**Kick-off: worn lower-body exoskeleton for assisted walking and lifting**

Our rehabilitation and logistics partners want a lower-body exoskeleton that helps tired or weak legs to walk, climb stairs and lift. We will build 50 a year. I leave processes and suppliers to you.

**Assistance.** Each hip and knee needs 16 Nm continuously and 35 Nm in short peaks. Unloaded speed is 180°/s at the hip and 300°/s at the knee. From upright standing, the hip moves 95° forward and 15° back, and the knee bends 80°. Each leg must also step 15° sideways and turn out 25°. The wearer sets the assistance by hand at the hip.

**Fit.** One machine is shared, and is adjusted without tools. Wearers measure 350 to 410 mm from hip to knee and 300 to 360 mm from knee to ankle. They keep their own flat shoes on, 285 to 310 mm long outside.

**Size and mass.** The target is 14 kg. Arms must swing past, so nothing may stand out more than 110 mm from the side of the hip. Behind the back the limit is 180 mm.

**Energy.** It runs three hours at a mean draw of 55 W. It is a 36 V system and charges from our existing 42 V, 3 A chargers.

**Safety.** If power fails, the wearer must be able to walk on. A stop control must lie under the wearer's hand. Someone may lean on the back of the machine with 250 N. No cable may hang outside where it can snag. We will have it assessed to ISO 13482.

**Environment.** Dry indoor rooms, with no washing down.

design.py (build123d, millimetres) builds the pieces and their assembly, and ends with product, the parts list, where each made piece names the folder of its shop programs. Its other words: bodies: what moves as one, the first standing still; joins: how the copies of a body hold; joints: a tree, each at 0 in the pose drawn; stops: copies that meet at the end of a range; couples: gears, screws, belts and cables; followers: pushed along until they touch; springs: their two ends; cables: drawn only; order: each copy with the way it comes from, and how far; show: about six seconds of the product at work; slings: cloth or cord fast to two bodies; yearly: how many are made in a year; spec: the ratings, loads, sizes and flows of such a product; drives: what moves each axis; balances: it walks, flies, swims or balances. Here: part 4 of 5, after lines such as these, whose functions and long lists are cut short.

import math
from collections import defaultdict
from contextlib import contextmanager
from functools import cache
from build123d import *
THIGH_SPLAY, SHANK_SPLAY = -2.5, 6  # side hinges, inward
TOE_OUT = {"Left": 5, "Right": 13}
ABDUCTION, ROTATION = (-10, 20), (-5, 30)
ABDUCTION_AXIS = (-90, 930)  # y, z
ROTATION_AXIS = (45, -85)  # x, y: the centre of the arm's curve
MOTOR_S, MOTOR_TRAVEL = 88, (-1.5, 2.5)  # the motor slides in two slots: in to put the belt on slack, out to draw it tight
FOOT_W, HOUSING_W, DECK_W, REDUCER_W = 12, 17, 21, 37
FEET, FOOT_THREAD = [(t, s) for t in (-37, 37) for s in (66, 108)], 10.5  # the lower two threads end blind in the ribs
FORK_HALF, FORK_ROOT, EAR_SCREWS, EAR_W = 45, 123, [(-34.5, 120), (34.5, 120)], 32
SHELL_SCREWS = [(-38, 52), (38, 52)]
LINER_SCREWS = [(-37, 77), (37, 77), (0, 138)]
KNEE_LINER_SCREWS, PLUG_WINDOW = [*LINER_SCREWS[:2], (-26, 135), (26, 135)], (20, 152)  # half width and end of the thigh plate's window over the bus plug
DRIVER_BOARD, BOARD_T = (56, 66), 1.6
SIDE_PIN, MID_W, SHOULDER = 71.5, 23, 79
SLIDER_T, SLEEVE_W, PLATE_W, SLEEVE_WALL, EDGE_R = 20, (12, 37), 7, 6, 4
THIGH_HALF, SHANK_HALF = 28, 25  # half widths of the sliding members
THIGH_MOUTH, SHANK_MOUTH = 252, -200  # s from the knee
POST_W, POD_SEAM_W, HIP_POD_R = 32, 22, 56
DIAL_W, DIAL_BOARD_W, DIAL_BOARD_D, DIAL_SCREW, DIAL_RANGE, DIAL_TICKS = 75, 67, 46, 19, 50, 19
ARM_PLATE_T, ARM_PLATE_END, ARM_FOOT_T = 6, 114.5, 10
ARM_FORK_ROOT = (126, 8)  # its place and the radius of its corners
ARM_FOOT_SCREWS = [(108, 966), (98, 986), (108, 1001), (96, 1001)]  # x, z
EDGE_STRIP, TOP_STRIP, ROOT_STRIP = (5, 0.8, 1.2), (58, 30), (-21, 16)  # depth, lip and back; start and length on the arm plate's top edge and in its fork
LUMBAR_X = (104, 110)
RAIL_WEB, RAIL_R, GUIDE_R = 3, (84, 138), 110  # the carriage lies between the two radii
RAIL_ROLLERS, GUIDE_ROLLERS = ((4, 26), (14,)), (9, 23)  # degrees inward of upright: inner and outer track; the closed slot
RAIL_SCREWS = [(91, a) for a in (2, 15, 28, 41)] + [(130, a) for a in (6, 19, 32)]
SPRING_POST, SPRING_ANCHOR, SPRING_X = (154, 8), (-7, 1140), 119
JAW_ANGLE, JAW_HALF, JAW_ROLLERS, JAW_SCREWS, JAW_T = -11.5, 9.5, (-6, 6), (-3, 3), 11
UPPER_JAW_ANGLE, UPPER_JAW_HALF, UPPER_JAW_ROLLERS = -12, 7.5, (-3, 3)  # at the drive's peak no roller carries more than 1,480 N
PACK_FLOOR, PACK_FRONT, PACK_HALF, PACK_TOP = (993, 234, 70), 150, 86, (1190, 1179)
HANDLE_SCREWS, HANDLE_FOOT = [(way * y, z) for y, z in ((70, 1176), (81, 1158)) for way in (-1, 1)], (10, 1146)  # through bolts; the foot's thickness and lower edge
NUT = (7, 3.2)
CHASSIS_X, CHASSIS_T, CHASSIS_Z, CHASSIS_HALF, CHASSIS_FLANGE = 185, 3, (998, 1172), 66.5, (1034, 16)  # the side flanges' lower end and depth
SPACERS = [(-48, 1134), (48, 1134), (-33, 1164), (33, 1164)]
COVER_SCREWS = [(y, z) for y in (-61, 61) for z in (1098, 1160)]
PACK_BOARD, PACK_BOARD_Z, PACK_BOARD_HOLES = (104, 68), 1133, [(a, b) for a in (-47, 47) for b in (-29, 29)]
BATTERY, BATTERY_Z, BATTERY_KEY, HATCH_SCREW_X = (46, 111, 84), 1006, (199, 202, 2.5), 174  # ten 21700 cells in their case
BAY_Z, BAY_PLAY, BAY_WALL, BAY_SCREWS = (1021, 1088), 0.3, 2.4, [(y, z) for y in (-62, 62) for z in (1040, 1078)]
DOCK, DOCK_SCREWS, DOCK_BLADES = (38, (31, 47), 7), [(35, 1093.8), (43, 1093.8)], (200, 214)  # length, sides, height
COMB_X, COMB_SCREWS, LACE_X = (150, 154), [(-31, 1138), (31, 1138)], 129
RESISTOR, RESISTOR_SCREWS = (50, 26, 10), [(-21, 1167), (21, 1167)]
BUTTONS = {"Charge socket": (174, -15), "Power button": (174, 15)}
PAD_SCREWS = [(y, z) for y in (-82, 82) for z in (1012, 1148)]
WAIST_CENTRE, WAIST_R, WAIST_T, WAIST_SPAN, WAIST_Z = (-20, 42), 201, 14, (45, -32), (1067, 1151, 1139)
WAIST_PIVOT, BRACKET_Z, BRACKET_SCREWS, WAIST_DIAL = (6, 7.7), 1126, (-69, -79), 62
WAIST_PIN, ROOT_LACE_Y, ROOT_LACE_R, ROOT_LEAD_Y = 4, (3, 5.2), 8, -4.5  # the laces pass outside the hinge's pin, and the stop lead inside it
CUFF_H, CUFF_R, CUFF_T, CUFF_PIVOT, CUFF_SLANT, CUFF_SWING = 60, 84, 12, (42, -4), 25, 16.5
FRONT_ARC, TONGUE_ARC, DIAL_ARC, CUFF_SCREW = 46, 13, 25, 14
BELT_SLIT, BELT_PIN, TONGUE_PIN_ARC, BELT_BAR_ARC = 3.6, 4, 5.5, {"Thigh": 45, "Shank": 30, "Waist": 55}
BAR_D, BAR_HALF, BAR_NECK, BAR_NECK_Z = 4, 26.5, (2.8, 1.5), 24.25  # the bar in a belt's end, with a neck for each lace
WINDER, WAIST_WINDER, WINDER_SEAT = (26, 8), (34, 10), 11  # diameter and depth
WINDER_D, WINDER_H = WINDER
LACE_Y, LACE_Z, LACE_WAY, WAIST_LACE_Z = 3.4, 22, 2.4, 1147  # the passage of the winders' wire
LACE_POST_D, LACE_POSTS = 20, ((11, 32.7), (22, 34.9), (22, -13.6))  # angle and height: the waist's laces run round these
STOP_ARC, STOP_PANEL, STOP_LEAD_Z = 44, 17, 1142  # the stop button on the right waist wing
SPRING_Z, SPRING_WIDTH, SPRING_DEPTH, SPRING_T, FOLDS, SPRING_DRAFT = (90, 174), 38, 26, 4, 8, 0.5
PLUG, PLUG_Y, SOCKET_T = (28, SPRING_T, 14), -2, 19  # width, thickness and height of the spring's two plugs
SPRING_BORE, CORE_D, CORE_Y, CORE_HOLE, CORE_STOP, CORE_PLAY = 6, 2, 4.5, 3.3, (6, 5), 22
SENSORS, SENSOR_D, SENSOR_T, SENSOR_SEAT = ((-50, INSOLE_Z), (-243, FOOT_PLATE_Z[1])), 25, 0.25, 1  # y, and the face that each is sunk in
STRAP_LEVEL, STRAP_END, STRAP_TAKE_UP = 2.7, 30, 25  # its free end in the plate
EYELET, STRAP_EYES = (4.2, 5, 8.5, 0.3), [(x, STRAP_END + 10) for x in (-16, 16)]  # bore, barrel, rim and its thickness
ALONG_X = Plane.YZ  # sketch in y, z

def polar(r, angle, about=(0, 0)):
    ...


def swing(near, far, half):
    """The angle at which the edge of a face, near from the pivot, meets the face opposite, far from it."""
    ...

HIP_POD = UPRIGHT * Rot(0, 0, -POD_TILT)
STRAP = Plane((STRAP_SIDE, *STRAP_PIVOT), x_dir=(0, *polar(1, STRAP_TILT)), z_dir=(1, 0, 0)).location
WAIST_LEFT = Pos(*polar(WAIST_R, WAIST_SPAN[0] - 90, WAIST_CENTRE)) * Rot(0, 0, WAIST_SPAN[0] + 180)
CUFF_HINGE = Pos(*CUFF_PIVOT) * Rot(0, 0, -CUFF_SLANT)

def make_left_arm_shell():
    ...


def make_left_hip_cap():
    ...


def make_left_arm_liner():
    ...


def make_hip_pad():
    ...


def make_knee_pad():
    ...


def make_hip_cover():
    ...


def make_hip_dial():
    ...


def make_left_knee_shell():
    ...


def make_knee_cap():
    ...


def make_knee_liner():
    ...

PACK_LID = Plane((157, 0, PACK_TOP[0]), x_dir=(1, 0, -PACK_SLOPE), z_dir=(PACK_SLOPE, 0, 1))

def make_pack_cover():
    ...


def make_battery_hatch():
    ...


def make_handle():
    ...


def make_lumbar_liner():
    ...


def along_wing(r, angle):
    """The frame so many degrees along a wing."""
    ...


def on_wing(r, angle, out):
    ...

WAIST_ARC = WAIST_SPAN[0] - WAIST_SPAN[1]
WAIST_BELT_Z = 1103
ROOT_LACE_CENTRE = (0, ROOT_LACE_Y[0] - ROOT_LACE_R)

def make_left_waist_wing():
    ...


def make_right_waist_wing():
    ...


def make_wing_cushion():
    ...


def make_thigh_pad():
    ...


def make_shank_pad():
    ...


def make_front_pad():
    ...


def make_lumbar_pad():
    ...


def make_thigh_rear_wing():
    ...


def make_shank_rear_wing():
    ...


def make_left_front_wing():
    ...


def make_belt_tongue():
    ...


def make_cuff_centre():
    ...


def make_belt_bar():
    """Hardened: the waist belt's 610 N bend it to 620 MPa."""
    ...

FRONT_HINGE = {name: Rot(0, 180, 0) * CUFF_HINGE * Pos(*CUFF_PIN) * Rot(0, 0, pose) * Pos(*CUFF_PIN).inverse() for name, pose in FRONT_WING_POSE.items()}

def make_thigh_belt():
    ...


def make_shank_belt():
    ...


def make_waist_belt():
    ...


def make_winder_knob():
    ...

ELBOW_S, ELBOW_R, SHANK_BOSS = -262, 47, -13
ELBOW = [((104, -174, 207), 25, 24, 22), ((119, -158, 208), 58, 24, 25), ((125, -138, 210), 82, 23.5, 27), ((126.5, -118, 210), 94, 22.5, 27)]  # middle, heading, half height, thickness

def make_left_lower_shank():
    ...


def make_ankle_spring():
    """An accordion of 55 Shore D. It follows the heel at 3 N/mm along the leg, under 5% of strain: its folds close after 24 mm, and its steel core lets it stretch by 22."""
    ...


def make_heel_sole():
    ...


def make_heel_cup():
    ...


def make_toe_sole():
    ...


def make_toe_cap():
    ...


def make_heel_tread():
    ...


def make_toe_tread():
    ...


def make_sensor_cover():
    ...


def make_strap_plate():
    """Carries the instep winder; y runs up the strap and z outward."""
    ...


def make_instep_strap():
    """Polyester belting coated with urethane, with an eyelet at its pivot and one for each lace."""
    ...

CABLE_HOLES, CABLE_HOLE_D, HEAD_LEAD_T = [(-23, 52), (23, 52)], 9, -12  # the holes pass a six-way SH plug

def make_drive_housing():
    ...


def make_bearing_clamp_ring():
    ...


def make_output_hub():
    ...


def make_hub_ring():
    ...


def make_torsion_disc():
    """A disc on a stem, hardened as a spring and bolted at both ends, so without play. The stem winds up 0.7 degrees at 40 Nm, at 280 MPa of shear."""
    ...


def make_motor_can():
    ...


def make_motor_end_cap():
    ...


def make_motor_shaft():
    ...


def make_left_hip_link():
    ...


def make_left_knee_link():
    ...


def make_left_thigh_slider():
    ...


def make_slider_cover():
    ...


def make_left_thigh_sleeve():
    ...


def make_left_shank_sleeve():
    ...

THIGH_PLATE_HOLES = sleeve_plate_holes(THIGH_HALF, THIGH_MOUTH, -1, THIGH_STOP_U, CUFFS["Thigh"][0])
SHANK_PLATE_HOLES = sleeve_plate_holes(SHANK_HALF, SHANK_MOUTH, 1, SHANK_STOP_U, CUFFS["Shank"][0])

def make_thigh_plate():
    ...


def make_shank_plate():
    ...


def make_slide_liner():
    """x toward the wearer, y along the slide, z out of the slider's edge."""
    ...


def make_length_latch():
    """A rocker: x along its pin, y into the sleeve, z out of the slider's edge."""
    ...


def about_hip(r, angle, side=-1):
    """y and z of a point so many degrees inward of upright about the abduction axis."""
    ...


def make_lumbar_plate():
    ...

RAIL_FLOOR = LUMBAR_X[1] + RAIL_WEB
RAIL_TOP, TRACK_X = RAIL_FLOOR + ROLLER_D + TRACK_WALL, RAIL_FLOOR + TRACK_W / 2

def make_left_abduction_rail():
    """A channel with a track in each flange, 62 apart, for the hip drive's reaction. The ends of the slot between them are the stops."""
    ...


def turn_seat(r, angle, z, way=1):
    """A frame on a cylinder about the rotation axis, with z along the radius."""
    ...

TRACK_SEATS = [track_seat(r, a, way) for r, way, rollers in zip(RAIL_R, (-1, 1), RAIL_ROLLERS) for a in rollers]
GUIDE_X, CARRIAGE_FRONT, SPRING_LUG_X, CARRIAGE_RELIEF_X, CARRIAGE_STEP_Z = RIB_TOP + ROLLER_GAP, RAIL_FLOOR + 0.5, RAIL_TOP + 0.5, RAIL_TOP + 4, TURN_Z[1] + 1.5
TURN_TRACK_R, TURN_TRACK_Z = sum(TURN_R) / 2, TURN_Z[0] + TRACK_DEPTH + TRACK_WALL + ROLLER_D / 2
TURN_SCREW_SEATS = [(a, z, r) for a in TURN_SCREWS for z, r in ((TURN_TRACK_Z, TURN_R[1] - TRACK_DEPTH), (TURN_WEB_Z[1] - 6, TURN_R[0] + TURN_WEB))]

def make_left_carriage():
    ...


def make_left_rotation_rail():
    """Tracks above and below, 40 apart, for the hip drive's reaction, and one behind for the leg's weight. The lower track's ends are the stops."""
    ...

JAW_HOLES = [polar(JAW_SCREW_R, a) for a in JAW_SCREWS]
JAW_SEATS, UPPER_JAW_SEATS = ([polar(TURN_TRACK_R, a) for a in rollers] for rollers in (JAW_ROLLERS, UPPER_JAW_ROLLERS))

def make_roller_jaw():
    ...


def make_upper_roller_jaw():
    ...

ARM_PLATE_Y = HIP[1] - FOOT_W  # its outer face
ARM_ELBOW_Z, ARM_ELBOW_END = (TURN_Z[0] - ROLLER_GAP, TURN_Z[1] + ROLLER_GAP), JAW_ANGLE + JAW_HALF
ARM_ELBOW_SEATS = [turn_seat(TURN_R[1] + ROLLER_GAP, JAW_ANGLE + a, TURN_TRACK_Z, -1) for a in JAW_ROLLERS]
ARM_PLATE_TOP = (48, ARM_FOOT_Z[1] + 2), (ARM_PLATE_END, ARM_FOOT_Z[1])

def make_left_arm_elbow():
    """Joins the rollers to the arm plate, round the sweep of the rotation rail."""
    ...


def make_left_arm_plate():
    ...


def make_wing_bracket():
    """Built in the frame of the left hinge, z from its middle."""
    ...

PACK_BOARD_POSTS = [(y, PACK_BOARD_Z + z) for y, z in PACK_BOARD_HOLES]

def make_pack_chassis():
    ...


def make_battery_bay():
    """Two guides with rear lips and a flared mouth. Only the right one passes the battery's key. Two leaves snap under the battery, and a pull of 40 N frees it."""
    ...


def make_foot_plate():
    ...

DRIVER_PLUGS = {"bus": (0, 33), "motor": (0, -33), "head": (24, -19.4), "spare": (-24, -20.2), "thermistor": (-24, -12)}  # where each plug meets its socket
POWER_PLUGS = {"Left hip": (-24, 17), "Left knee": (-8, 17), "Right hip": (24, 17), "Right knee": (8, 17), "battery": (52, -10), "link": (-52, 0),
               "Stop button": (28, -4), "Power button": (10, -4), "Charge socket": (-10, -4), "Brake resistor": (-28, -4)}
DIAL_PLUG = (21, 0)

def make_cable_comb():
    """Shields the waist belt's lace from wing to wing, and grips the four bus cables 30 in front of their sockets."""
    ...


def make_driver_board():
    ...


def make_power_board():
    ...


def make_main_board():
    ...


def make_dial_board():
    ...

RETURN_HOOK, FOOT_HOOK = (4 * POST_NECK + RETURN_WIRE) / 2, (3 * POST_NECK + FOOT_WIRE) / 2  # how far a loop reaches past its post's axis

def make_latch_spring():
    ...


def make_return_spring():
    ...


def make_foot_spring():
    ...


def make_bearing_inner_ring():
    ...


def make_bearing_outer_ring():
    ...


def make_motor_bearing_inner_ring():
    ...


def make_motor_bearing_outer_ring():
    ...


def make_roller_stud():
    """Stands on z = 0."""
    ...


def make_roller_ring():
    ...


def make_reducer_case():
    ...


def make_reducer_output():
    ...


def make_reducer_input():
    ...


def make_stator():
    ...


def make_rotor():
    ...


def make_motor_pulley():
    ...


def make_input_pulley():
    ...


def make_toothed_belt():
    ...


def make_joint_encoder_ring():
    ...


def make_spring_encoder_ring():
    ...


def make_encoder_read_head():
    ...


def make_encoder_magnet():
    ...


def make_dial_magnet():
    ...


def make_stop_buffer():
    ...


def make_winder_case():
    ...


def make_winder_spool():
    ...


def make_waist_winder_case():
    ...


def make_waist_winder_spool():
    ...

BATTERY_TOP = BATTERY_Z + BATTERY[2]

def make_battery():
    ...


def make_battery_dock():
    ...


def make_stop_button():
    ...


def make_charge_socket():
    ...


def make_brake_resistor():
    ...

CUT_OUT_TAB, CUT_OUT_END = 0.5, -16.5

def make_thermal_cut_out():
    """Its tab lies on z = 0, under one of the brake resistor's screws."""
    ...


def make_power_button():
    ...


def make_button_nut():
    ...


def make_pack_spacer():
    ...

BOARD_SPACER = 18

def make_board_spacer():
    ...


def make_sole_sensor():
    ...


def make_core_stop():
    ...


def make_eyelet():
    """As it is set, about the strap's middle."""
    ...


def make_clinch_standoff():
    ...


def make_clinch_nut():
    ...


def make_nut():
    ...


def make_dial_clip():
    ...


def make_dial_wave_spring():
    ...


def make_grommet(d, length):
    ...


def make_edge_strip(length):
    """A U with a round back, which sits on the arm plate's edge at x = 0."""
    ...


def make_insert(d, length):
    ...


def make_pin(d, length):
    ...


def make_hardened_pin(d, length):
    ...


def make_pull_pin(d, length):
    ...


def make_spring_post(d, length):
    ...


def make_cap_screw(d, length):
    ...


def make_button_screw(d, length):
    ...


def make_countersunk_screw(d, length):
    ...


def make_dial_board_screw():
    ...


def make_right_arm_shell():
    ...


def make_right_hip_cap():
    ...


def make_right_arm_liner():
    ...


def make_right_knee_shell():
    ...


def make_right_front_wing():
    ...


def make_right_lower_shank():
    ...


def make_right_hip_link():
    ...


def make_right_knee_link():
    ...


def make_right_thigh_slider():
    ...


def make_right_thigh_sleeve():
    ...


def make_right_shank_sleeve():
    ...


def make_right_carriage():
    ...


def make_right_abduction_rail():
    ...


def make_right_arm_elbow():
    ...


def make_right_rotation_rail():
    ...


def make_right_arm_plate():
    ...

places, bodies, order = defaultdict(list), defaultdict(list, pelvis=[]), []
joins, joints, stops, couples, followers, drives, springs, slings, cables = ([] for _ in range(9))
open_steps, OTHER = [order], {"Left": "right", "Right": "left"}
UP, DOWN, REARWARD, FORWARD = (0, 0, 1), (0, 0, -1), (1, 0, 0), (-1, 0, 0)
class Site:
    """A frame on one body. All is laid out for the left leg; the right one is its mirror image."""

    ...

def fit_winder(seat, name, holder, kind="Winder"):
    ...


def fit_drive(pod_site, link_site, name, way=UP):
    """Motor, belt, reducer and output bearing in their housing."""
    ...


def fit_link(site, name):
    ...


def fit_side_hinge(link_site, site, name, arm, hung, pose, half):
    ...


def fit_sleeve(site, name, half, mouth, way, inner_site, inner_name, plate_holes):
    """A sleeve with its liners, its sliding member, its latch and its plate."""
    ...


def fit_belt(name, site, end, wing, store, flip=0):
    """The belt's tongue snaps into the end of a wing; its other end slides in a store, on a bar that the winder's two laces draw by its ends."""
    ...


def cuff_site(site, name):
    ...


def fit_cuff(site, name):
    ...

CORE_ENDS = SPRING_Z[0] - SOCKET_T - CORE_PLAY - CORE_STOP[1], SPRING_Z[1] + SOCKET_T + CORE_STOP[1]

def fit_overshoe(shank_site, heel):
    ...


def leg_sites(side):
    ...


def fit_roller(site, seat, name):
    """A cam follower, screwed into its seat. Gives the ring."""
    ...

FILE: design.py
def fit_hip_rails(root, carriage, arm, lumbar):
    x0, x1 = LUMBAR_X
    track = root.put("~abduction rail", way=REARWARD, travel=15)
    root.drive_in("Countersunk screw M4x8", [about_hip(*p) for p in RAIL_SCREWS], RAIL_FLOOR, -1, ALONG_X)
    with root.group("carriage", REARWARD, 30, turn={"at": root.point(x1, *ABDUCTION_AXIS), "axis": root.axis(*FORWARD), "angle": -45}):
        car = carriage.put("~carriage")
        for k, seat in enumerate(TRACK_SEATS):
            fit_roller(carriage, seat, f"abduction roller {k + 1}")
        carriage.put("Spring post 4x18", ALONG_X.location * Pos(*about_hip(*SPRING_POST), SPRING_X + 15) * Rot(180, 0, 0), FORWARD, 12, to=car, by="press")
    guides = [fit_roller(carriage, Plane((GUIDE_X, *about_hip(GUIDE_R, a)), x_dir=UP, z_dir=FORWARD), f"abduction roller {k + 4}") for k, a in enumerate(GUIDE_ROLLERS)]
    root.pins("Spring post 4x18", [SPRING_ANCHOR], x0, 1, lumbar, ALONG_X)
    post, anchor = Vector(SPRING_X, *about_hip(*SPRING_POST)), Vector(SPRING_X, *SPRING_ANCHOR)
    along = (post - anchor).normalized()
    coil_copy = root.put("Return spring", Plane(anchor - RETURN_HOOK * along, x_dir=along.cross(Vector(REARWARD)), z_dir=along).location, (0, -0.68, 0.73), 8)  # balances the leg's weight in the middle
    springs.append({"copy": coil_copy, "from": ["pelvis", root.point(*(anchor - RETURN_HOOK * along))], "to": [carriage.body, root.point(*(post + RETURN_HOOK * along))]})
    name = carriage.joint("abduction", "hinge", root, (TRACK_X, *ABDUCTION_AXIS), FORWARD, list(ABDUCTION), lifted=True, after={f"{OTHER[root.side]} hip": 70})
    stops.extend({"joint": name, "at": end, "between": [tyre, track]} for end, tyre in zip(ABDUCTION, guides))

    rail = carriage.put("~rotation rail", way=REARWARD, travel=10)
    for a, z, r in TURN_SCREW_SEATS:
        carriage.drive_in(f"Countersunk screw M4x{16 if z == TURN_TRACK_Z else 12}", [(0, 0)], 0, -1, turn_seat(r, a, z))
    with arm.group("arm elbow", (*polar(1, JAW_ANGLE), 0), 14):
        arm.put("~arm elbow")
        for k, seat in enumerate(ARM_ELBOW_SEATS):
            fit_roller(arm, seat, f"rotation roller {k + 1}")
    tyres = []
    for piece, level, angle, turn, seats in (("Roller jaw", ARM_ELBOW_Z[0], JAW_ANGLE, 180, JAW_SEATS[::-1]), ("Upper roller jaw", ARM_ELBOW_Z[1], UPPER_JAW_ANGLE, 0, UPPER_JAW_SEATS)):
        holder = arm.at(Pos(*ROTATION_AXIS, level) * Rot(0, 0, angle) * Rot(turn, 0, 0))
        with holder.group("lower jaw" if turn else "upper jaw", UP, 12):
            holder.put(piece, flip=1)
            for p in seats:
                tyres.append(fit_roller(holder, Plane((*p, 0), x_dir=REARWARD, z_dir=DOWN), f"rotation roller {len(tyres) + 3}"))
        holder.drive_in("Countersunk screw M5x20", JAW_HOLES, JAW_T, -1)
    span = [a - TOE_OUT[root.side] for a in ROTATION]
    name = arm.joint("hip rotation", "hinge", carriage, (*ROTATION_AXIS, TURN_TRACK_Z), UP, span, holds_by="load", lifted=True)
    stops.extend({"joint": name, "at": end, "between": [tyre, rail]} for end, tyre in zip(span, tyres))
    arm.put("~arm shell", HIP_POD, (*polar(0.96, -46), -0.28), 90)
    with arm.group("arm plate", (0, 1, 0), 16):  # a strip covers each of the two cut edges that the knee's cable crosses
        plate = arm.put("~arm plate")
        front, rear = (Vector(x, ARM_PLATE_Y + ARM_PLATE_T / 2, z) for x, z in ARM_PLATE_TOP)
        edge = (rear - front).normalized()
        top = Plane(front + edge * (TOP_STRIP[0] - front.X), x_dir=(edge.Z, 0, -edge.X), z_dir=edge).location
        root_of_fork = HIP_POD * Plane((ROOT_STRIP[0], ARM_FORK_ROOT[0], FOOT_W - ARM_PLATE_T / 2), x_dir=(0, 1, 0), z_dir=(1, 0, 0)).location
        for seat, (_, length) in ((top, TOP_STRIP), (root_of_fork, ROOT_STRIP)):
            arm.at(seat).put(f"Edge strip 6x{length}", way=(-1, 0, 0), travel=8, flip=1, to=plate)
    arm.drive_in("Countersunk screw M5x16", ARM_FOOT_SCREWS, -ARM_PLATE_Y - ARM_PLATE_T, 1, Plane.XZ)


def fit_leg(side, lumbar):
    root, carriage, arm, hip, hip_link, slider, knee, knee_link, shank, lower, heel = leg_sites(side).values()
    fit_hip_rails(root, carriage, arm, lumbar)
    root.put("Wing bracket", Pos(0, 0, BRACKET_Z) * WAIST_LEFT, REARWARD, 20, flip=2)
    root.drive_in("Countersunk screw M4x12", [(y, BRACKET_Z) for y in BRACKET_SCREWS], LUMBAR_X[0], 1, ALONG_X)
    fit_drive(hip, hip_link, "hip")
    hip.drive_in("Button screw M4x14", FEET, FOOT_W - ARM_PLATE_T, 1)
    hip_arm = fit_link(hip_link, "hip")
    hip.put("~hip cap", travel=50)
    dial = hip.at(Pos(0, MOTOR_S, DIAL_W), "assistance dial")
    with hip.group("hip cover", UP, 45):
        cover = hip.put("Hip cover")
        hip.drive_in("Insert M3x5", SHELL_SCREWS, POST_W, 1, to=cover, by="press")
        knob = dial.put("Hip dial", travel=10)
        dial.put("Dial magnet", Pos(0, 0, -4.5), DOWN, 6, to=knob)
        washer = hip.put("Dial wave spring", Pos(0, MOTOR_S, DIAL_W - 2.5), DOWN, 8)
        clip = dial.put("Dial clip", Pos(0, 0, -3.2), FORWARD, 10, flip=1)
        hip.put("Dial board", Pos(0, MOTOR_S, DIAL_BOARD_W), DOWN, 35)
        hip.put("Dial board screw", [Pos(0, MOTOR_S + way * DIAL_SCREW, DIAL_BOARD_W) * Rot(180, 0, 0) for way in (-1, 1)], DOWN, 8)
    dial.joint("assistance dial", "hinge", hip, (0, 0, 0), UP, [-DIAL_RANGE, DIAL_RANGE], [knob, cover], holds_by=[washer, clip])
    hip.drive_in("Cap screw M3x25", SHELL_SCREWS, HOUSING_W - 4, 1, travel=60)
    liner = hip.put("~arm liner", way=DOWN, travel=14)
    hip.drive_in("Countersunk screw M3x12", LINER_SCREWS, -1, 1)
    hip.put("Hip pad", way=DOWN, travel=8, to=liner)

    with knee.group("thigh", (0, -1, 0), 16):
        _, thigh_slider = fit_sleeve(knee, "Thigh", THIGH_HALF, THIGH_MOUTH, -1, slider, "~thigh slider", THIGH_PLATE_HOLES)
        fit_drive(knee, knee_link, "knee", (0, -1, 0))
        knee.drive_in("Button screw M4x14", FEET, PLATE_W, 1)
        knee.drive_in("Cap screw M4x18", EAR_SCREWS, EAR_W, -1)
        knee_arm = fit_link(knee_link, "knee")
        knee.put("~knee shell", travel=70)
        with knee.group("knee cap", UP, 40):
            cap = knee.put("Knee cap")
            knee.drive_in("Insert M3x5", SHELL_SCREWS, POST_W, 1, to=cap, by="press")
        knee.drive_in("Cap screw M3x20", SHELL_SCREWS, HOUSING_W, 1)
        fit_cuff(knee, "Thigh")
    fit_side_hinge(hip_link, slider, "thigh", hip_arm, thigh_slider, THIGH_SPLAY, SLIDER_T / 2)
    with shank.group("shank", (0, -1, 0), 16):
        shank_sleeve, _ = fit_sleeve(shank, "Shank", SHANK_HALF, SHANK_MOUTH, 1, lower, "~lower shank", SHANK_PLATE_HOLES)
        fit_cuff(shank, "Shank")
        fit_overshoe(lower, heel)
    fit_side_hinge(knee_link, shank, "shank", knee_arm, shank_sleeve, SHANK_SPLAY, MID_W - SLEEVE_W[0])
    liner = knee.put("Knee liner", way=DOWN, travel=14)  # until it is on, the plugs are reached from the wearer's side
    knee.drive_in("Countersunk screw M3x12", KNEE_LINER_SCREWS, -1, 1)
    knee.put("Knee pad", way=DOWN, travel=8, to=liner)


def fit_waist():
    wings, turn = {}, round(swing(*WAIST_PIVOT, WAIST_T / 2), 1)
    for side in TOE_OUT:
        root = Site(side, Location(), "pelvis")
        wing = root.at(Pos(0, 0, WAIST_BELT_Z) * WAIST_LEFT, "waist wing")
        shell = wing.put("~waist wing", way=REARWARD, travel=14)
        wing.pins("Hardened pin 4x55", [(0, 0)], BRACKET_Z - WAIST_BELT_Z - 30.5, 1, shell, travel=60, by="glue")
        if side == "Right":
            panel = wing.at(on_wing(WAIST_R, STOP_ARC, STOP_PANEL))
            panel.put("Stop button", travel=32)
            panel.put("Button nut", way=DOWN, travel=26)
        wing.put("Wing cushion", way=(-0.67, -0.74, 0), travel=20, flip=2, to=shell)
        wing.joint("waist wing", "hinge", root, (0, 0, 0), UP, [-turn, turn], holds_by="load")
        wings[side] = wing, shell
    (left, left_shell), (right, right_shell) = wings.values()
    fit_winder(right.at(on_wing(WAIST_R, WAIST_DIAL, WINDER_SEAT)), "waist dial", right_shell, "Waist winder")
    fit_belt("Waist belt", Site("Left", Pos(0, 0, WAIST_BELT_Z), right.body), right.at(along_wing(WAIST_R, WAIST_ARC)), right_shell, left.at(along_wing(WAIST_R, BELT_BAR_ARC["Waist"]) * Rot(180, 0, 0)))


PELVIS = Site("", Location(), "pelvis")
POWER_BOARD = PELVIS.at(ALONG_X.location * Pos(0, PACK_BOARD_Z, CHASSIS_X + 8))
MAIN_BOARD = POWER_BOARD.at(Pos(0, 0, BOARD_T + BOARD_SPACER))


def fit_pack():
    root, x0 = PELVIS, LUMBAR_X[0]
    root.put("Cable comb", way=REARWARD, travel=50)
    root.drive_in("Cap screw M3x10", COMB_SCREWS, LUMBAR_X[1] + 5, -1, ALONG_X)
    root.put("Brake resistor", way=UP, travel=40)
    root.put("Thermal cut-out", ALONG_X.location * Pos(*RESISTOR_SCREWS[1], LUMBAR_X[1] + 2), REARWARD, 12)
    for spot, tab in zip(RESISTOR_SCREWS, (0, CUT_OUT_TAB)):
        root.drive_in("Cap screw M3x8", [spot], LUMBAR_X[1] + 2 + tab, -1, ALONG_X, lock="nylon patch")
    with root.group("pack", REARWARD, 90):
        chassis = root.put("Pack chassis")
        root.put("Clinch standoff", [ALONG_X.location * Pos(*p, CHASSIS_X) for p in PACK_BOARD_POSTS], FORWARD, 12, to=chassis, by="press")
        root.put("Clinch nut", Pos(HATCH_SCREW_X, 0, CHASSIS_Z[0] + CHASSIS_T), travel=6, to=chassis, by="press")
        root.put("Pack spacer", [ALONG_X.location * Pos(*p, LUMBAR_X[1]) for p in SPACERS], FORWARD, 10)
        root.drive_in("Button screw M4x8", SPACERS, CHASSIS_X + CHASSIS_T, -1, ALONG_X)
        with root.group("battery bay", REARWARD, 20):
            bay = root.put("Battery bay")
            root.drive_in("Insert M3x5", BAY_SCREWS, CHASSIS_X + CHASSIS_T, 1, ALONG_X, to=bay, by="press")
        root.drive_in("Cap screw M3x8", BAY_SCREWS, CHASSIS_X, 1, ALONG_X)
        root.put("Battery dock", way=REARWARD, travel=10)
        root.drive_in("Cap screw M3x8", DOCK_SCREWS, CHASSIS_X, 1, ALONG_X, lock="nylon patch")
        POWER_BOARD.put("Power board", travel=10)
        POWER_BOARD.put("Board spacer", [Pos(*p, BOARD_T) for p in PACK_BOARD_HOLES], travel=10)
        MAIN_BOARD.put("Main board", travel=10)
        MAIN_BOARD.drive_in("Cap screw M3x6", PACK_BOARD_HOLES, BOARD_T, -1)
        with root.group("pack cover", REARWARD, 100):
            cover = root.put("Pack cover")
            root.drive_in("Insert M3x5", COVER_SCREWS, CHASSIS_X + CHASSIS_T, 1, ALONG_X, to=cover, by="press")
        root.drive_in("Cap screw M3x8", COVER_SCREWS, CHASSIS_X, 1, ALONG_X)
        for name, (x, y) in BUTTONS.items():
            seat = root.at(PACK_LID.location * Pos(x - 157, y))
            seat.put(name, travel=26)
            seat.put("Button nut", way=None, path=[[round(22 * k, 3) for k in seat.way(*DOWN)], [-80, 0, 0]])
    root.drive_in("Countersunk screw M4x12", SPACERS, x0, 1, ALONG_X)
    with root.group("handle", UP, 90):  # until it is on, the plugs are reached from above
        handle = root.put("Handle")
        root.put("Nut M4", [ALONG_X.location * Pos(*p, LUMBAR_X[1] + HANDLE_FOOT[0] - NUT[1] - 0.2) for p in HANDLE_SCREWS], REARWARD, 5, to=handle)
    root.drive_in("Countersunk screw M4x16", HANDLE_SCREWS, x0, 1, ALONG_X)
    root.put("Battery", way=DOWN, travel=100, to=bay, by="snap")
    root.put("Battery hatch", way=(-0.28, 0, -0.96), travel=45)
    root.drive_in("Countersunk screw M3x10", [(HATCH_SCREW_X, 0)], PACK_FLOOR[0], 1)
    liner = root.put("Lumbar liner", way=FORWARD, travel=12)
    root.drive_in("Button screw M3x10", PAD_SCREWS, x0 - 6, 1, ALONG_X)
    root.put("Lumbar pad", way=FORWARD, travel=12, to=liner)


LUMBAR = PELVIS.put("Lumbar plate")
for leg in TOE_OUT:
    fit_leg(leg, LUMBAR)
fit_waist()
fit_pack()


# --- Cables
def cable(d, finish, *runs):
    """Each run is a site and points in its frame; the cable passes them smoothly."""
    spots = [(site.body, Vector(site.point(*p))) for site, *points in runs for p in points]
    steps = [(b - a).normalized() for (_, a), (_, b) in zip(spots, spots[1:])]
    ways = [(a + b).normalized() for a, b in zip(steps[:1] + steps, steps + steps[-1:])]
    cables.append({"d": d, "finish": finish, "through": [[body, [round(k, 2) for k in at], [round(k, 3) for k in way]] for (body, at), way in zip(spots, ways)]})


def unmirrored(site):
    return Site("Left", site.location(), site.body)


def plug(name, *offsets):
    """Points from a driver's socket on, in the drive's frame."""
    x, y = DRIVER_PLUGS[name]
    return [(t - x, MOTOR_S + y + s, w) for t, s, w in offsets]


BUS_D, LEAD_D, SIGNAL_D, LACE_D, WAIST_LACE_D = 4, 1.5, 2, 0.8, 1.2  # the waist's laces are 7 x 7 stainless rope: 900 N each
BUS_BEND, BUS_LOOPS = 13, {"hip": (1124, 15), "knee": (1118, 19)}  # level and radius of each slack loop
BUS, SIGNAL, WIRE = "black rubber", "grey plastic", "stainless steel"
INTO_BUS = plug("bus", (0, 16, 14.6), (0, 8, 14.5), (0, 0, 14.5))
ALONG_LINK = [(0, -8, 3.6), (0, -22, 4.4), (0, -38, 4.4), (0, -49, 5.9), (0, -60, 10.3), (0, -74, 16.2), (0, -84, 18.5)]


def slack_loop(y, z, level, r):
    """A bus cable behind the comb: down, outward, back inward and outward again below. The loop opens as the leg comes in."""
    x, outer = COMB_X[0] - BUS_BEND, y - BUS_BEND
    down = [(a, y, up) for a, up in (polar(BUS_BEND, 90 + 30 * j, (COMB_X[0], z - BUS_BEND)) for j in range(4))]
    outward = [(x, *polar(BUS_BEND, -30 * j, (outer, level + BUS_BEND))) for j in range(1, 4)]
    back = [(*polar(r, 180 + 30 * j, (x + r, outer)), level) for j in range(1, 7)]
    below = [(x + 2 * r - j * j / 5, *polar(BUS_BEND, 90 - 30 * j, (outer, level - BUS_BEND))) for j in range(1, 6)]
    return down + outward + back + below


def wire_drive(pod_site):
    drive = unmirrored(pod_site)
    for k, colour in enumerate(("red", "black", "yellow")):
        t, start = 3 * k - 3, 14.1 + 1.8 * (k - 1)
        r = (start - 3 - t) / 2
        turn = [(*polar(r, -45 * j, (t + r, 45)), 9 - 0.3 * j) for j in range(5)]
        cable(LEAD_D, f"{colour} plastic", (drive, (start, 73, 26.5), (start, 73, 20.5), (start - 0.5, 71.3, 16.3), (start - 1, 67, 14.5), (start - 2.5, 59, 14.3), (start - 3, 52, 11.5), *turn, *plug("motor", (t, 0, 8))))
    cable(1, SIGNAL, (drive, (-14, 73, 26.5), (-14, 73, 19), (-14, 69, 14.5), (-14, 58, 14), (-14, 53, 10), (-14, 57, 3.4), (0, 68, 2.8), *plug("thermistor", (-4, -1, 2.8), (0, 0, 6))))
    cable(SIGNAL_D, SIGNAL, (drive, (HEAD_LEAD_T, 28.8, 34.2), (HEAD_LEAD_T, 44, 34.2), (HEAD_LEAD_T - 3, 51, 33.8), (-21.5, 52, 29), (*CABLE_HOLES[0], 21), (*CABLE_HOLES[0], 13), (-21, 53, 6), (-19.5, 58, 2.8), *plug("head", (1, -3, 3), (0, 0, 6))))

def wire_leg(side):
    root, _, arm, hip, hip_link, slider, knee, knee_link, shank, lower, heel = leg_sites(side).values()
    sign = 1 if side == "Left" else -1
    for k, name in enumerate(("hip", "knee")):
        y, z = POWER_PLUGS[f"{side} {name}"]
        y, z = y * sign, PACK_BOARD_Z + z
        loop = (root, (CHASSIS_X - 2, y, z), (COMB_X[1] + 4, y, z), *slack_loop(y, z, *BUS_LOOPS[name]))
        over_elbow = (arm, *[(*polar(r + 5 * k, a, ROTATION_AXIS), up) for r, a, up in ((113, -5, 1085), (114, -12, 1080), (115, -28, 1068), (115.5, -42, 1055), (116, -54, 1041))])
        if name == "hip":
            cable(BUS_D, BUS, loop, over_elbow, (arm, (98, -186, 1024), (87, -182, 1005), (85.5, -175, 990)), (hip, *plug("bus", (0, 6, 14.5), (0, 0, 14.5))))
        else:
            cable(BUS_D, BUS, loop, over_elbow, (arm, (94, -190, 1031), (76, -181, 1026), (69, -167, 1021), (68, -161.4, 1011.5), (68, -161.15, 1003)), (hip, (-15, 126, 3.1), (-6, 112, 1.8), (-1, 98, -0.5), (0, 84, -0.8), (0, 50, -0.8), (0, 16, -0.4)), (hip_link, *ALONG_LINK),
                  (slider, (0, -98, 20), (-17, -129, 22), (11, -165, 22), (-17, -200, 22)), (knee, (-3, 165, 19), (0, 150, 15.5), *INTO_BUS))
    for pod_site in (hip, knee):
        wire_drive(pod_site)
    for x in (-0.7, 0.7):
        way = [(27, MOTOR_S - 1, 63.5), (31, 76, 58), (29, 62, 48), (24, 53, 36), (*CABLE_HOLES[1], 24), (*CABLE_HOLES[1], 13), (21, 53, 6), (19.5, 58, 2.8), *plug("spare", (-1, -3, 3), (0, 0, 6))]
        cable(1.2, SIGNAL, (unmirrored(hip), (DIAL_PLUG[0], MOTOR_S + x, 65.5), *[(t + x, s, w) for t, s, w in way]))
    in_tube = [tuple((Pos(ELBOW_R, ELBOW_S, MID_W) * Rot(0, 0, a) * Pos(-ELBOW_R - 2, 0)).position) for a in (0, 30, 62)]
    sole = unmirrored(heel)
    for k, (y, face) in enumerate(SENSORS):
        x, edge, film = 0.8 * (2 * k - 1), y + SENSOR_D / 2, face - SENSOR_SEAT
        slack = [(x, PLUG_Y, SPRING_Z[0]), (x, PLUG_Y, 70), (x + 12, PLUG_Y - 1, 59), (x - 12, PLUG_Y - 1, 42), (x, PLUG_Y, 29), (x, PLUG_Y, 15)]  # for the spring's stretch
        end = [(x, -12, 8), (0, edge + 11, 9)] if k == 0 else [(x, -12, 8), (x, -30, 7.5), (x, -60, 8), (0, -82, 10), (0, -130, 10.3), (0, edge + 14, 10.3)]
        cable(1.2, SIGNAL, (unmirrored(knee), *plug("spare", (x, 0, 6), (x - 4, -1, 2.8)), (x + 9, 61, 2.2), (x + 1, 42, -1), (x, 16, -0.4)), (knee_link, *[(x, s, w) for _, s, w in ALONG_LINK]),
              (shank, (x, -92, 20), (x + 15, -104, 22), (x - 15, -122, 22)), (lower, (x - 2, -146, MID_W), (x - 2, -200, MID_W), *[(t + x, s, w) for t, s, w in in_tube]),
              (Site(side, arm.frame, lower.body), *[(a, b, c + x) for (a, b, c), *_ in ELBOW[:3]]), (Site("Left", sole.frame, lower.body), (x + sign * 7, -1, 207), (x, PLUG_Y, 196), (x, PLUG_Y, SPRING_Z[1])),
              (sole, *slack, *end, (0, edge + 5, film - 1.2), (0, edge, film - 0.4)))
    cable(CORE_D, WIRE, (Site(side, heel.frame, lower.body), (0, CORE_Y, CORE_ENDS[1]), (0, CORE_Y, SPRING_Z[1])), (heel, (0, CORE_Y, SPRING_Z[0]), (0, CORE_Y, CORE_ENDS[0])))  # the spring's core, which slides in the heel's column
    for x, y in STRAP_EYES:
        cable(LACE_D, WIRE, (heel.at(STRAP), (math.copysign(WINDER_D / 2, x), 1, 6.5), (x, y - 8, 5.8), (x, y - 2, 4.9), (x, y - 1.5, STRAP_LEVEL)))
    for site, name in ((knee, "Thigh"), (shank, "Shank")):
        cuff, low = cuff_site(site, name), name.lower()
        rear, front = cuff.at(CUFF_HINGE, f"{low} rear wing"), cuff.at(FRONT_HINGE[name], f"{low} front wing")
        for z in (-LACE_Z, LACE_Z):
            cable(LACE_D, WIRE, (front, *[on_lace(CUFF_R, a, -z * h) for a, h in ((DIAL_ARC, 0.6), (DIAL_ARC - 0.5, 0.85), (DIAL_ARC - 4, 1), (12, 1), (6, 1))]), (cuff, (-46, -2.2, z), (-38, 1.4, z), (-24, 4.5, z), (24, 4.5, z), (38, 1.4, z)),
                  (rear, *[on_lace(CUFF_R, a, z) for a in (4, 12)], *[on_lace(CUFF_R, 12 + (BELT_BAR_ARC[name] - 13.2) * k / 3, z + math.copysign(BAR_NECK_Z - LACE_Z, z) * k / 3, LACE_Y * (1 - k / 3)) for k in (1, 2, 3)]))


def on_lace(r, angle, z, out=LACE_Y):
    return tuple((along_wing(r, angle) * Pos(0, out, z)).position)


def wire_pack():
    root, z = PELVIS, WAIST_LACE_Z - WAIST_BELT_Z
    y, up = POWER_PLUGS["battery"]
    for k, colour in enumerate(("red", "black")):
        x, level = CHASSIS_X + 12.5, PACK_BOARD_Z + up + 2.5 - 5 * k
        cable(3, f"{colour} plastic", (root, (223, 37 + 4 * k, BATTERY_TOP + 0.3 + DOCK[2]), (223, 38 + 4 * k, 1105), (224, 49 + 2 * k, level - 6), (220, 63, level), (208, 69, level), (x, 60.5, level), (x, y, level)))
    y, up = POWER_PLUGS["link"]
    cable(1.2, SIGNAL, (POWER_BOARD, (y, up, 3.7), (y - 6, up, 3.7), (y - 15.8, up, 13.5)), (MAIN_BOARD, (y - 6, up, 3.7), (y, up, 3.7)))  # a six-core ribbon
    socket = {name: (y, PACK_BOARD_Z + up) for name, (y, up) in POWER_PLUGS.items()}
    for name, (x, y) in BUTTONS.items():
        across, level = socket[name]
        for k in (-1, 1):
            cable(LEAD_D, SIGNAL, (root.at(PACK_LID.location), (x - 157, y + 1.5 * k, -22)), (root, (x - 5, y + k + math.copysign(1, y), 1150), (x - 3, across + k + math.copysign(3, y), level + 7), (x + 5, across + k, level), (CHASSIS_X + 2, across + k, level)))
    across, level = socket["Brake resistor"]
    (y, up), face, end = RESISTOR_SCREWS[1], LUMBAR_X[1] + RESISTOR[2], RESISTOR_SCREWS[1][1] + CUT_OUT_END
    to_board = lambda k: [(135, k - 15, 1166), (154, k - 16, 1162), (162, k - 16, 1150), (166, k - 20, level + 6), (178, across + k, level), (CHASSIS_X + 2, across + k, level)]
    cable(LEAD_D, "white plastic", (root, (face, -15, up), *to_board(-1)))
    cable(LEAD_D, "white plastic", (root, (face, 13, up - 7), (face + 3, 13, up - 11), (face + 1, 13, end - 3), (116, y - 6, end - 7), (114.5, y - 1.6, end - 4), (114.5, y - 1.6, end)))  # the other lead runs through the cut-out
    cable(LEAD_D, "white plastic", (root, (114.5, y + 1.6, end), (114.5, y + 1.6, end - 4), (119, y + 1.6, end - 8), (123, y, end - 3), (123, y - 1, end + 5), (126, 6, up - 2), (128, -8, up), *to_board(1)))
    left, right = (Site(side, Pos(0, 0, WAIST_BELT_Z) * WAIST_LEFT, f"{side.lower()} waist wing") for side in TOE_OUT)
    lead, (across, level) = STOP_LEAD_Z - WAIST_BELT_Z, socket["Stop button"]
    cable(3, SIGNAL, (right, on_lace(WAIST_R, STOP_ARC - 2.1, 2, -1), *[on_lace(WAIST_R, *p) for p in ((34, 7, -0.5), (24, 24, -0.2), (18.5, lead - 2.5, 1))], *[(x, ROOT_LEAD_Y, lead) for x in (53, 44, 20, 2, -WAIST_PIVOT[0])]),
          (root, (131, 85, STOP_LEAD_Z), (137, 72, STOP_LEAD_Z), (144, 56, STOP_LEAD_Z + 0.5), (155, 41, STOP_LEAD_Z - 2), (167, across + 3, level + 3), (179, across, level), (CHASSIS_X + 2, across, level)))
    over, above, below = LACE_POSTS
    for k in (1, -1):
        up = z + k * 0.65
        root_of_wing = [on_lace(WAIST_R, a, up) for a in (6, 2)] + [(*polar(ROOT_LACE_R + WAIST_LACE_D / 2 + 0.1, a, ROOT_LACE_CENTRE), up) for a in (90, 110, 130)]
        round_post = lambda post, *angles: [(post[0] + math.degrees(x / WAIST_R), h) for x, h in (polar(LACE_POST_D / 2 + WAIST_LACE_D / 2 + (post == over) * (k + 1) * 0.65, a, (0, post[1])) for a in angles)]
        from_winder = [(WAIST_DIAL - 3.1, 14.3 + k * 0.65), (WAIST_DIAL - 9, 17.5 + k * 0.65), (38, 27 + k * 0.65), (24, 35.5 + k * 0.65), *round_post(over, 82)]
        turn = [*round_post(over, 85, 58), *round_post(above, 238, 268)] if k > 0 else [*round_post(over, 85, 50, 15), *round_post(below, 198, 233, 268)]
        to_bar = [on_lace(WAIST_R, a, k * BAR_NECK_Z, out) for a, out in ((32, 1.5), (44, 0), (BELT_BAR_ARC["Waist"] - 0.6, 0))]
        cable(WAIST_LACE_D, WIRE, (right, *[on_lace(WAIST_R, *p) for p in from_winder], *root_of_wing), (root, *[(LACE_X, y, WAIST_BELT_Z + up) for y in (86, 78, 0, -78, -86)]), (left, *root_of_wing[::-1], *[on_lace(WAIST_R, *p) for p in turn], *to_bar))


for leg in TOE_OUT:
    wire_leg(leg)
wire_pack()

if __name__ == "__main__":
    assembly = Compound(children=[
        *[at * make_lumbar_plate() for at in places["Lumbar plate"]],  # Lumbar plate
        *[at * make_left_abduction_rail() for at in places["Left abduction rail"]],  # Left abduction rail
        *[at * make_countersunk_screw(4, 8) for at in places["Countersunk screw M4x8, thread lock"]],  # Countersunk screw M4x8, thread lock
        *[at * make_left_carriage() for at in places["Left carriage"]],  # Left carriage
        *[at * make_roller_stud() for at in places["Roller stud"]],  # Roller stud
        *[at * make_roller_ring() for at in places["Roller ring"]],  # Roller ring
        *[at * make_spring_post(4, 18) for at in places["Spring post 4x18"]],  # Spring post 4x18
        *[at * make_return_spring() for at in places["Return spring"]],  # Return spring
        *[at * make_left_rotation_rail() for at in places["Left rotation rail"]],  # Left rotation rail
        *[at * make_countersunk_screw(4, 16) for at in places["Countersunk screw M4x16, thread lock"]],  # Countersunk screw M4x16, thread lock
        *[at * make_countersunk_screw(4, 12) for at in places["Countersunk screw M4x12, thread lock"]],  # Countersunk screw M4x12, thread lock
        *[at * make_left_arm_elbow() for at in places["Left arm elbow"]],  # Left arm elbow
        *[at * make_roller_jaw() for at in places["Roller jaw"]],  # Roller jaw
        *[at * make_upper_roller_jaw() for at in places["Upper roller jaw"]],  # Upper roller jaw
        *[at * make_countersunk_screw(5, 20) for at in places["Countersunk screw M5x20, thread lock"]],  # Countersunk screw M5x20, thread lock
        *[at * make_left_arm_plate() for at in places["Left arm plate"]],  # Left arm plate
        *[at * make_edge_strip(30) for at in places["Edge strip 6x30"]],  # Edge strip 6x30
        *[at * make_edge_strip(16) for at in places["Edge strip 6x16"]],  # Edge strip 6x16
        *[at * make_countersunk_screw(5, 16) for at in places["Countersunk screw M5x16, thread lock"]],  # Countersunk screw M5x16, thread lock
        *[at * make_wing_bracket() for at in places["Wing bracket"]],  # Wing bracket
        *[at * make_left_arm_shell() for at in places["Left arm shell"]],  # Left arm shell
        *[at * make_drive_housing() for at in places["Drive housing"]],  # Drive housing
        *[at * make_grommet(6, 4) for at in places["Grommet 6x4"]],  # Grommet 6x4
        *[at * make_grommet(9, 4) for at in places["Grommet 9x4"]],  # Grommet 9x4
        *[at * make_output_hub() for at in places["Output hub"]],  # Output hub
        *[at * make_bearing_inner_ring() for at in places["Bearing inner ring"]],  # Bearing inner ring
        *[at * make_bearing_outer_ring() for at in places["Bearing outer ring"]],  # Bearing outer ring
        *[at * make_hub_ring() for at in places["Hub ring"]],  # Hub ring
        *[at * make_countersunk_screw(3, 8) for at in places["Countersunk screw M3x8, thread lock"]],  # Countersunk screw M3x8, thread lock
        *[at * make_joint_encoder_ring() for at in places["Joint encoder ring"]],  # Joint encoder ring
        *[at * make_bearing_clamp_ring() for at in places["Bearing clamp ring"]],  # Bearing clamp ring
        *[at * make_cap_screw(3, 8) for at in places["Cap screw M3x8, thread lock"]],  # Cap screw M3x8, thread lock
        *[at * make_hardened_pin(8, 28) for at in places["Hardened pin 8x28"]],  # Hardened pin 8x28
        *[at * make_stop_buffer() for at in places["Stop buffer"]],  # Stop buffer
        *[at * make_reducer_case() for at in places["Reducer case"]],  # Reducer case
        *[at * make_reducer_input() for at in places["Reducer input"]],  # Reducer input
        *[at * make_reducer_output() for at in places["Reducer output"]],  # Reducer output
        *[at * make_encoder_read_head() for at in places["Encoder read head"]],  # Encoder read head
        *[at * make_motor_can() for at in places["Motor can"]],  # Motor can
        *[at * make_stator() for at in places["Stator"]],  # Stator
        *[at * make_motor_shaft() for at in places["Motor shaft"]],  # Motor shaft
        *[at * make_rotor() for at in places["Rotor"]],  # Rotor
        *[at * make_motor_bearing_inner_ring() for at in places["Motor bearing inner ring"]],  # Motor bearing inner ring
        *[at * make_motor_bearing_outer_ring() for at in places["Motor bearing outer ring"]],  # Motor bearing outer ring
        *[at * make_encoder_magnet() for at in places["Encoder magnet"]],  # Encoder magnet
        *[at * make_motor_end_cap() for at in places["Motor end cap"]],  # Motor end cap
        *[at * make_grommet(12, 4) for at in places["Grommet 12x4"]],  # Grommet 12x4
        *[at * make_cap_screw(3, 12) for at in places["Cap screw M3x12, thread lock"]],  # Cap screw M3x12, thread lock
        *[at * make_input_pulley() for at in places["Input pulley"]],  # Input pulley
        *[at * make_motor_pulley() for at in places["Motor pulley"]],  # Motor pulley
        *[at * make_toothed_belt() for at in places["Toothed belt"]],  # Toothed belt
        *[at * make_driver_board() for at in places["Driver board"]],  # Driver board
        *[at * make_cap_screw(2.5, 8) for at in places["Cap screw M2.5x8, thread lock"]],  # Cap screw M2.5x8, thread lock
        *[at * make_button_screw(4, 14) for at in places["Button screw M4x14, thread lock"]],  # Button screw M4x14, thread lock
        *[at * make_torsion_disc() for at in places["Torsion disc"]],  # Torsion disc
        *[at * make_spring_encoder_ring() for at in places["Spring encoder ring"]],  # Spring encoder ring
        *[at * make_cap_screw(4, 12) for at in places["Cap screw M4x12, thread lock"]],  # Cap screw M4x12, thread lock
        *[at * make_pin(4, 12) for at in places["Pin 4x12"]],  # Pin 4x12
        *[at * make_left_hip_link() for at in places["Left hip link"]],  # Left hip link
        *[at * make_countersunk_screw(5, 14) for at in places["Countersunk screw M5x14, thread lock"]],  # Countersunk screw M5x14, thread lock
        *[at * make_left_hip_cap() for at in places["Left hip cap"]],  # Left hip cap
        *[at * make_hip_cover() for at in places["Hip cover"]],  # Hip cover
        *[at * make_insert(3, 5) for at in places["Insert M3x5"]],  # Insert M3x5
        *[at * make_hip_dial() for at in places["Hip dial"]],  # Hip dial
        *[at * make_dial_magnet() for at in places["Dial magnet"]],  # Dial magnet
        *[at * make_dial_wave_spring() for at in places["Dial wave spring"]],  # Dial wave spring
        *[at * make_dial_clip() for at in places["Dial clip"]],  # Dial clip
        *[at * make_dial_board() for at in places["Dial board"]],  # Dial board
        *[at * make_dial_board_screw() for at in places["Dial board screw"]],  # Dial board screw
        *[at * make_cap_screw(3, 25) for at in places["Cap screw M3x25, thread lock"]],  # Cap screw M3x25, thread lock
        *[at * make_left_arm_liner() for at in places["Left arm liner"]],  # Left arm liner
        *[at * make_countersunk_screw(3, 12) for at in places["Countersunk screw M3x12, thread lock"]],  # Countersunk screw M3x12, thread lock
        *[at * make_left_thigh_sleeve() for at in places["Left thigh sleeve"]],  # Left thigh sleeve
        *[at * make_slide_liner() for at in places["Slide liner"]],  # Slide liner
        *[at * make_left_thigh_slider() for at in places["Left thigh slider"]],  # Left thigh slider
        *[at * make_slider_cover() for at in places["Slider cover"]],  # Slider cover
        *[at * make_latch_spring() for at in places["Latch spring"]],  # Latch spring
        *[at * make_length_latch() for at in places["Length latch"]],  # Length latch
        *[at * make_pin(2.5, 14) for at in places["Pin 2.5x14"]],  # Pin 2.5x14
        *[at * make_thigh_plate() for at in places["Thigh plate"]],  # Thigh plate
        *[at * make_countersunk_screw(2.5, 8) for at in places["Countersunk screw M2.5x8, thread lock"]],  # Countersunk screw M2.5x8, thread lock
        *[at * make_pin(3, 8) for at in places["Pin 3x8"]],  # Pin 3x8
        *[at * make_cap_screw(4, 18) for at in places["Cap screw M4x18, thread lock"]],  # Cap screw M4x18, thread lock
        *[at * make_left_knee_link() for at in places["Left knee link"]],  # Left knee link
        *[at * make_left_knee_shell() for at in places["Left knee shell"]],  # Left knee shell
        *[at * make_knee_cap() for at in places["Knee cap"]],  # Knee cap
        *[at * make_cap_screw(3, 20) for at in places["Cap screw M3x20, thread lock"]],  # Cap screw M3x20, thread lock
        *[at * make_cuff_centre() for at in places["Cuff centre"]],  # Cuff centre
        *[at * make_thigh_rear_wing() for at in places["Thigh rear wing"]],  # Thigh rear wing
        *[at * make_left_front_wing() for at in places["Left front wing"]],  # Left front wing
        *[at * make_winder_case() for at in places["Winder case"]],  # Winder case
        *[at * make_winder_spool() for at in places["Winder spool"]],  # Winder spool
        *[at * make_winder_knob() for at in places["Winder knob"]],  # Winder knob
        *[at * make_thigh_pad() for at in places["Thigh pad"]],  # Thigh pad
        *[at * make_front_pad() for at in places["Front pad"]],  # Front pad
        *[at * make_belt_tongue() for at in places["Belt tongue"]],  # Belt tongue
        *[at * make_thigh_belt() for at in places["Thigh belt"]],  # Thigh belt
        *[at * make_belt_bar() for at in places["Belt bar"]],  # Belt bar
        *[at * make_hardened_pin(5, 60) for at in places["Hardened pin 5x60"]],  # Hardened pin 5x60
        *[at * make_waist_winder_case() for at in places["Waist winder case"]],  # Waist winder case
        *[at * make_waist_winder_spool() for at in places["Waist winder spool"]],  # Waist winder spool
        *[at * make_hardened_pin(4, 55) for at in places["Hardened pin 4x55"]],  # Hardened pin 4x55
        *[at * make_pull_pin(5, 50) for at in places["Pull pin 5x50"]],  # Pull pin 5x50
        *[at * make_left_shank_sleeve() for at in places["Left shank sleeve"]],  # Left shank sleeve
        *[at * make_left_lower_shank() for at in places["Left lower shank"]],  # Left lower shank
        *[at * make_shank_plate() for at in places["Shank plate"]],  # Shank plate
        *[at * make_shank_rear_wing() for at in places["Shank rear wing"]],  # Shank rear wing
        *[at * make_shank_pad() for at in places["Shank pad"]],  # Shank pad
        *[at * make_shank_belt() for at in places["Shank belt"]],  # Shank belt
        *[at * make_ankle_spring() for at in places["Ankle spring"]],  # Ankle spring
        *[at * make_countersunk_screw(3, 10) for at in places["Countersunk screw M3x10, thread lock"]],  # Countersunk screw M3x10, thread lock
        *[at * make_foot_plate() for at in places["Foot plate"]],  # Foot plate
        *[at * make_spring_post(3, 6) for at in places["Spring post 3x6"]],  # Spring post 3x6
        *[at * make_foot_spring() for at in places["Foot spring"]],  # Foot spring
        *[at * make_sole_sensor() for at in places["Sole sensor"]],  # Sole sensor
        *[at * make_sensor_cover() for at in places["Sensor cover"]],  # Sensor cover
        *[at * make_core_stop() for at in places["Core stop"]],  # Core stop
        *[at * make_eyelet() for at in places["Eyelet"]],  # Eyelet
        *[at * make_countersunk_screw(3, 20) for at in places["Countersunk screw M3x20, thread lock"]],  # Countersunk screw M3x20, thread lock
        *[at * make_countersunk_screw(4, 20) for at in places["Countersunk screw M4x20, thread lock"]],  # Countersunk screw M4x20, thread lock
        *[at * make_toe_sole() for at in places["Toe sole"]],  # Toe sole
        *[at * make_spring_post(3, 8) for at in places["Spring post 3x8"]],  # Spring post 3x8
        *[at * make_heel_sole() for at in places["Heel sole"]],  # Heel sole
        *[at * make_heel_tread() for at in places["Heel tread"]],  # Heel tread
        *[at * make_toe_tread() for at in places["Toe tread"]],  # Toe tread
        *[at * make_toe_cap() for at in places["Toe cap"]],  # Toe cap
        *[at * make_heel_cup() for at in places["Heel cup"]],  # Heel cup
        *[at * make_insert(4, 6) for at in places["Insert M4x6"]],  # Insert M4x6
        *[at * make_strap_plate() for at in places["Strap plate"]],  # Strap plate
        *[at * make_countersunk_screw(4, 10) for at in places["Countersunk screw M4x10, nylon patch"]],  # Countersunk screw M4x10, nylon patch
        *[at * make_instep_strap() for at in places["Instep strap"]],  # Instep strap
        *[at * make_button_screw(4, 8) for at in places["Button screw M4x8, thread lock"]],  # Button screw M4x8, thread lock
        *[at * make_knee_liner() for at in places["Knee liner"]],  # Knee liner
        *[at * make_knee_pad() for at in places["Knee pad"]],  # Knee pad
        *[at * make_hip_pad() for at in places["Hip pad"]],  # Hip pad
        *[at * make_right_abduction_rail() for at in places["Right abduction rail"]],  # Right abduction rail
        *[at * make_right_carriage() for at in places["Right carriage"]],  # Right carriage
        *[at * make_right_rotation_rail() for at in places["Right rotation rail"]],  # Right rotation rail
        *[at * make_right_arm_elbow() for at in places["Right arm elbow"]],  # Right arm elbow
        *[at * make_right_arm_plate() for at in places["Right arm plate"]],  # Right arm plate
        *[at * make_right_arm_shell() for at in places["Right arm shell"]],  # Right arm shell
        *[at * make_right_hip_link() for at in places["Right hip link"]],  # Right hip link
        *[at * make_right_hip_cap() for at in places["Right hip cap"]],  # Right hip cap
        *[at * make_right_arm_liner() for at in places["Right arm liner"]],  # Right arm liner
        *[at * make_right_thigh_sleeve() for at in places["Right thigh sleeve"]],  # Right thigh sleeve
        *[at * make_right_thigh_slider() for at in places["Right thigh slider"]],  # Right thigh slider
        *[at * make_right_knee_link() for at in places["Right knee link"]],  # Right knee link
        *[at * make_right_knee_shell() for at in places["Right knee shell"]],  # Right knee shell
        *[at * make_right_front_wing() for at in places["Right front wing"]],  # Right front wing
        *[at * make_right_shank_sleeve() for at in places["Right shank sleeve"]],  # Right shank sleeve
        *[at * make_right_lower_shank() for at in places["Right lower shank"]],  # Right lower shank
        *[at * make_left_waist_wing() for at in places["Left waist wing"]],  # Left waist wing
        *[at * make_wing_cushion() for at in places["Wing cushion"]],  # Wing cushion
        *[at * make_right_waist_wing() for at in places["Right waist wing"]],  # Right waist wing
        *[at * make_stop_button() for at in places["Stop button"]],  # Stop button
        *[at * make_button_nut() for at in places["Button nut"]],  # Button nut
        *[at * make_waist_belt() for at in places["Waist belt"]],  # Waist belt
        *[at * make_cable_comb() for at in places["Cable comb"]],  # Cable comb
        *[at * make_cap_screw(3, 10) for at in places["Cap screw M3x10, thread lock"]],  # Cap screw M3x10, thread lock
        *[at * make_brake_resistor() for at in places["Brake resistor"]],  # Brake resistor
        *[at * make_cap_screw(3, 6) for at in places["Cap screw M3x6, thread lock"]],  # Cap screw M3x6, thread lock
        *[at * make_pack_chassis() for at in places["Pack chassis"]],  # Pack chassis
        *[at * make_clinch_standoff() for at in places["Clinch standoff"]],  # Clinch standoff
        *[at * make_clinch_nut() for at in places["Clinch nut"]],  # Clinch nut
        *[at * make_pack_spacer() for at in places["Pack spacer"]],  # Pack spacer
        *[at * make_battery_bay() for at in places["Battery bay"]],  # Battery bay
        *[at * make_battery_dock() for at in places["Battery dock"]],  # Battery dock
        *[at * make_cap_screw(3, 8) for at in places["Cap screw M3x8, nylon patch"]],  # Cap screw M3x8, nylon patch
        *[at * make_power_board() for at in places["Power board"]],  # Power board
        *[at * make_board_spacer() for at in places["Board spacer"]],  # Board spacer
        *[at * make_main_board() for at in places["Main board"]],  # Main board
        *[at * make_pack_cover() for at in places["Pack cover"]],  # Pack cover

        *[at * make_charge_socket() for at in places["Charge socket"]],  # Charge socket
        *[at * make_power_button() for at in places["Power button"]],  # Power button
        *[at * make_handle() for at in places["Handle"]],  # Handle
        *[at * make_nut() for at in places["Nut M4"]],  # Nut M4
        *[at * make_thermal_cut_out() for at in places["Thermal cut-out"]],  # Thermal cut-out
        *[at * make_battery() for at in places["Battery"]],  # Battery
        *[at * make_battery_hatch() for at in places["Battery hatch"]],  # Battery hatch
        *[at * make_lumbar_liner() for at in places["Lumbar liner"]],  # Lumbar liner
        *[at * make_button_screw(3, 10) for at in places["Button screw M3x10, thread lock"]],  # Button screw M3x10, thread lock
        *[at * make_lumbar_pad() for at in places["Lumbar pad"]],  # Lumbar pad
    ])

WHITE, DARK, GREY, SOLE, SATIN = "#f4f2f4 paint", "#242424 paint", "#8c8985 paint", "#4d4a4a paint", "#b4aca6 metallic paint"
BARE, BLACK = "anodised aluminium", "#262626 anodised"
A6061, A7075, A5052 = "aluminium 6061-T6", "aluminium 7075-T6", "aluminium 5052-H32"
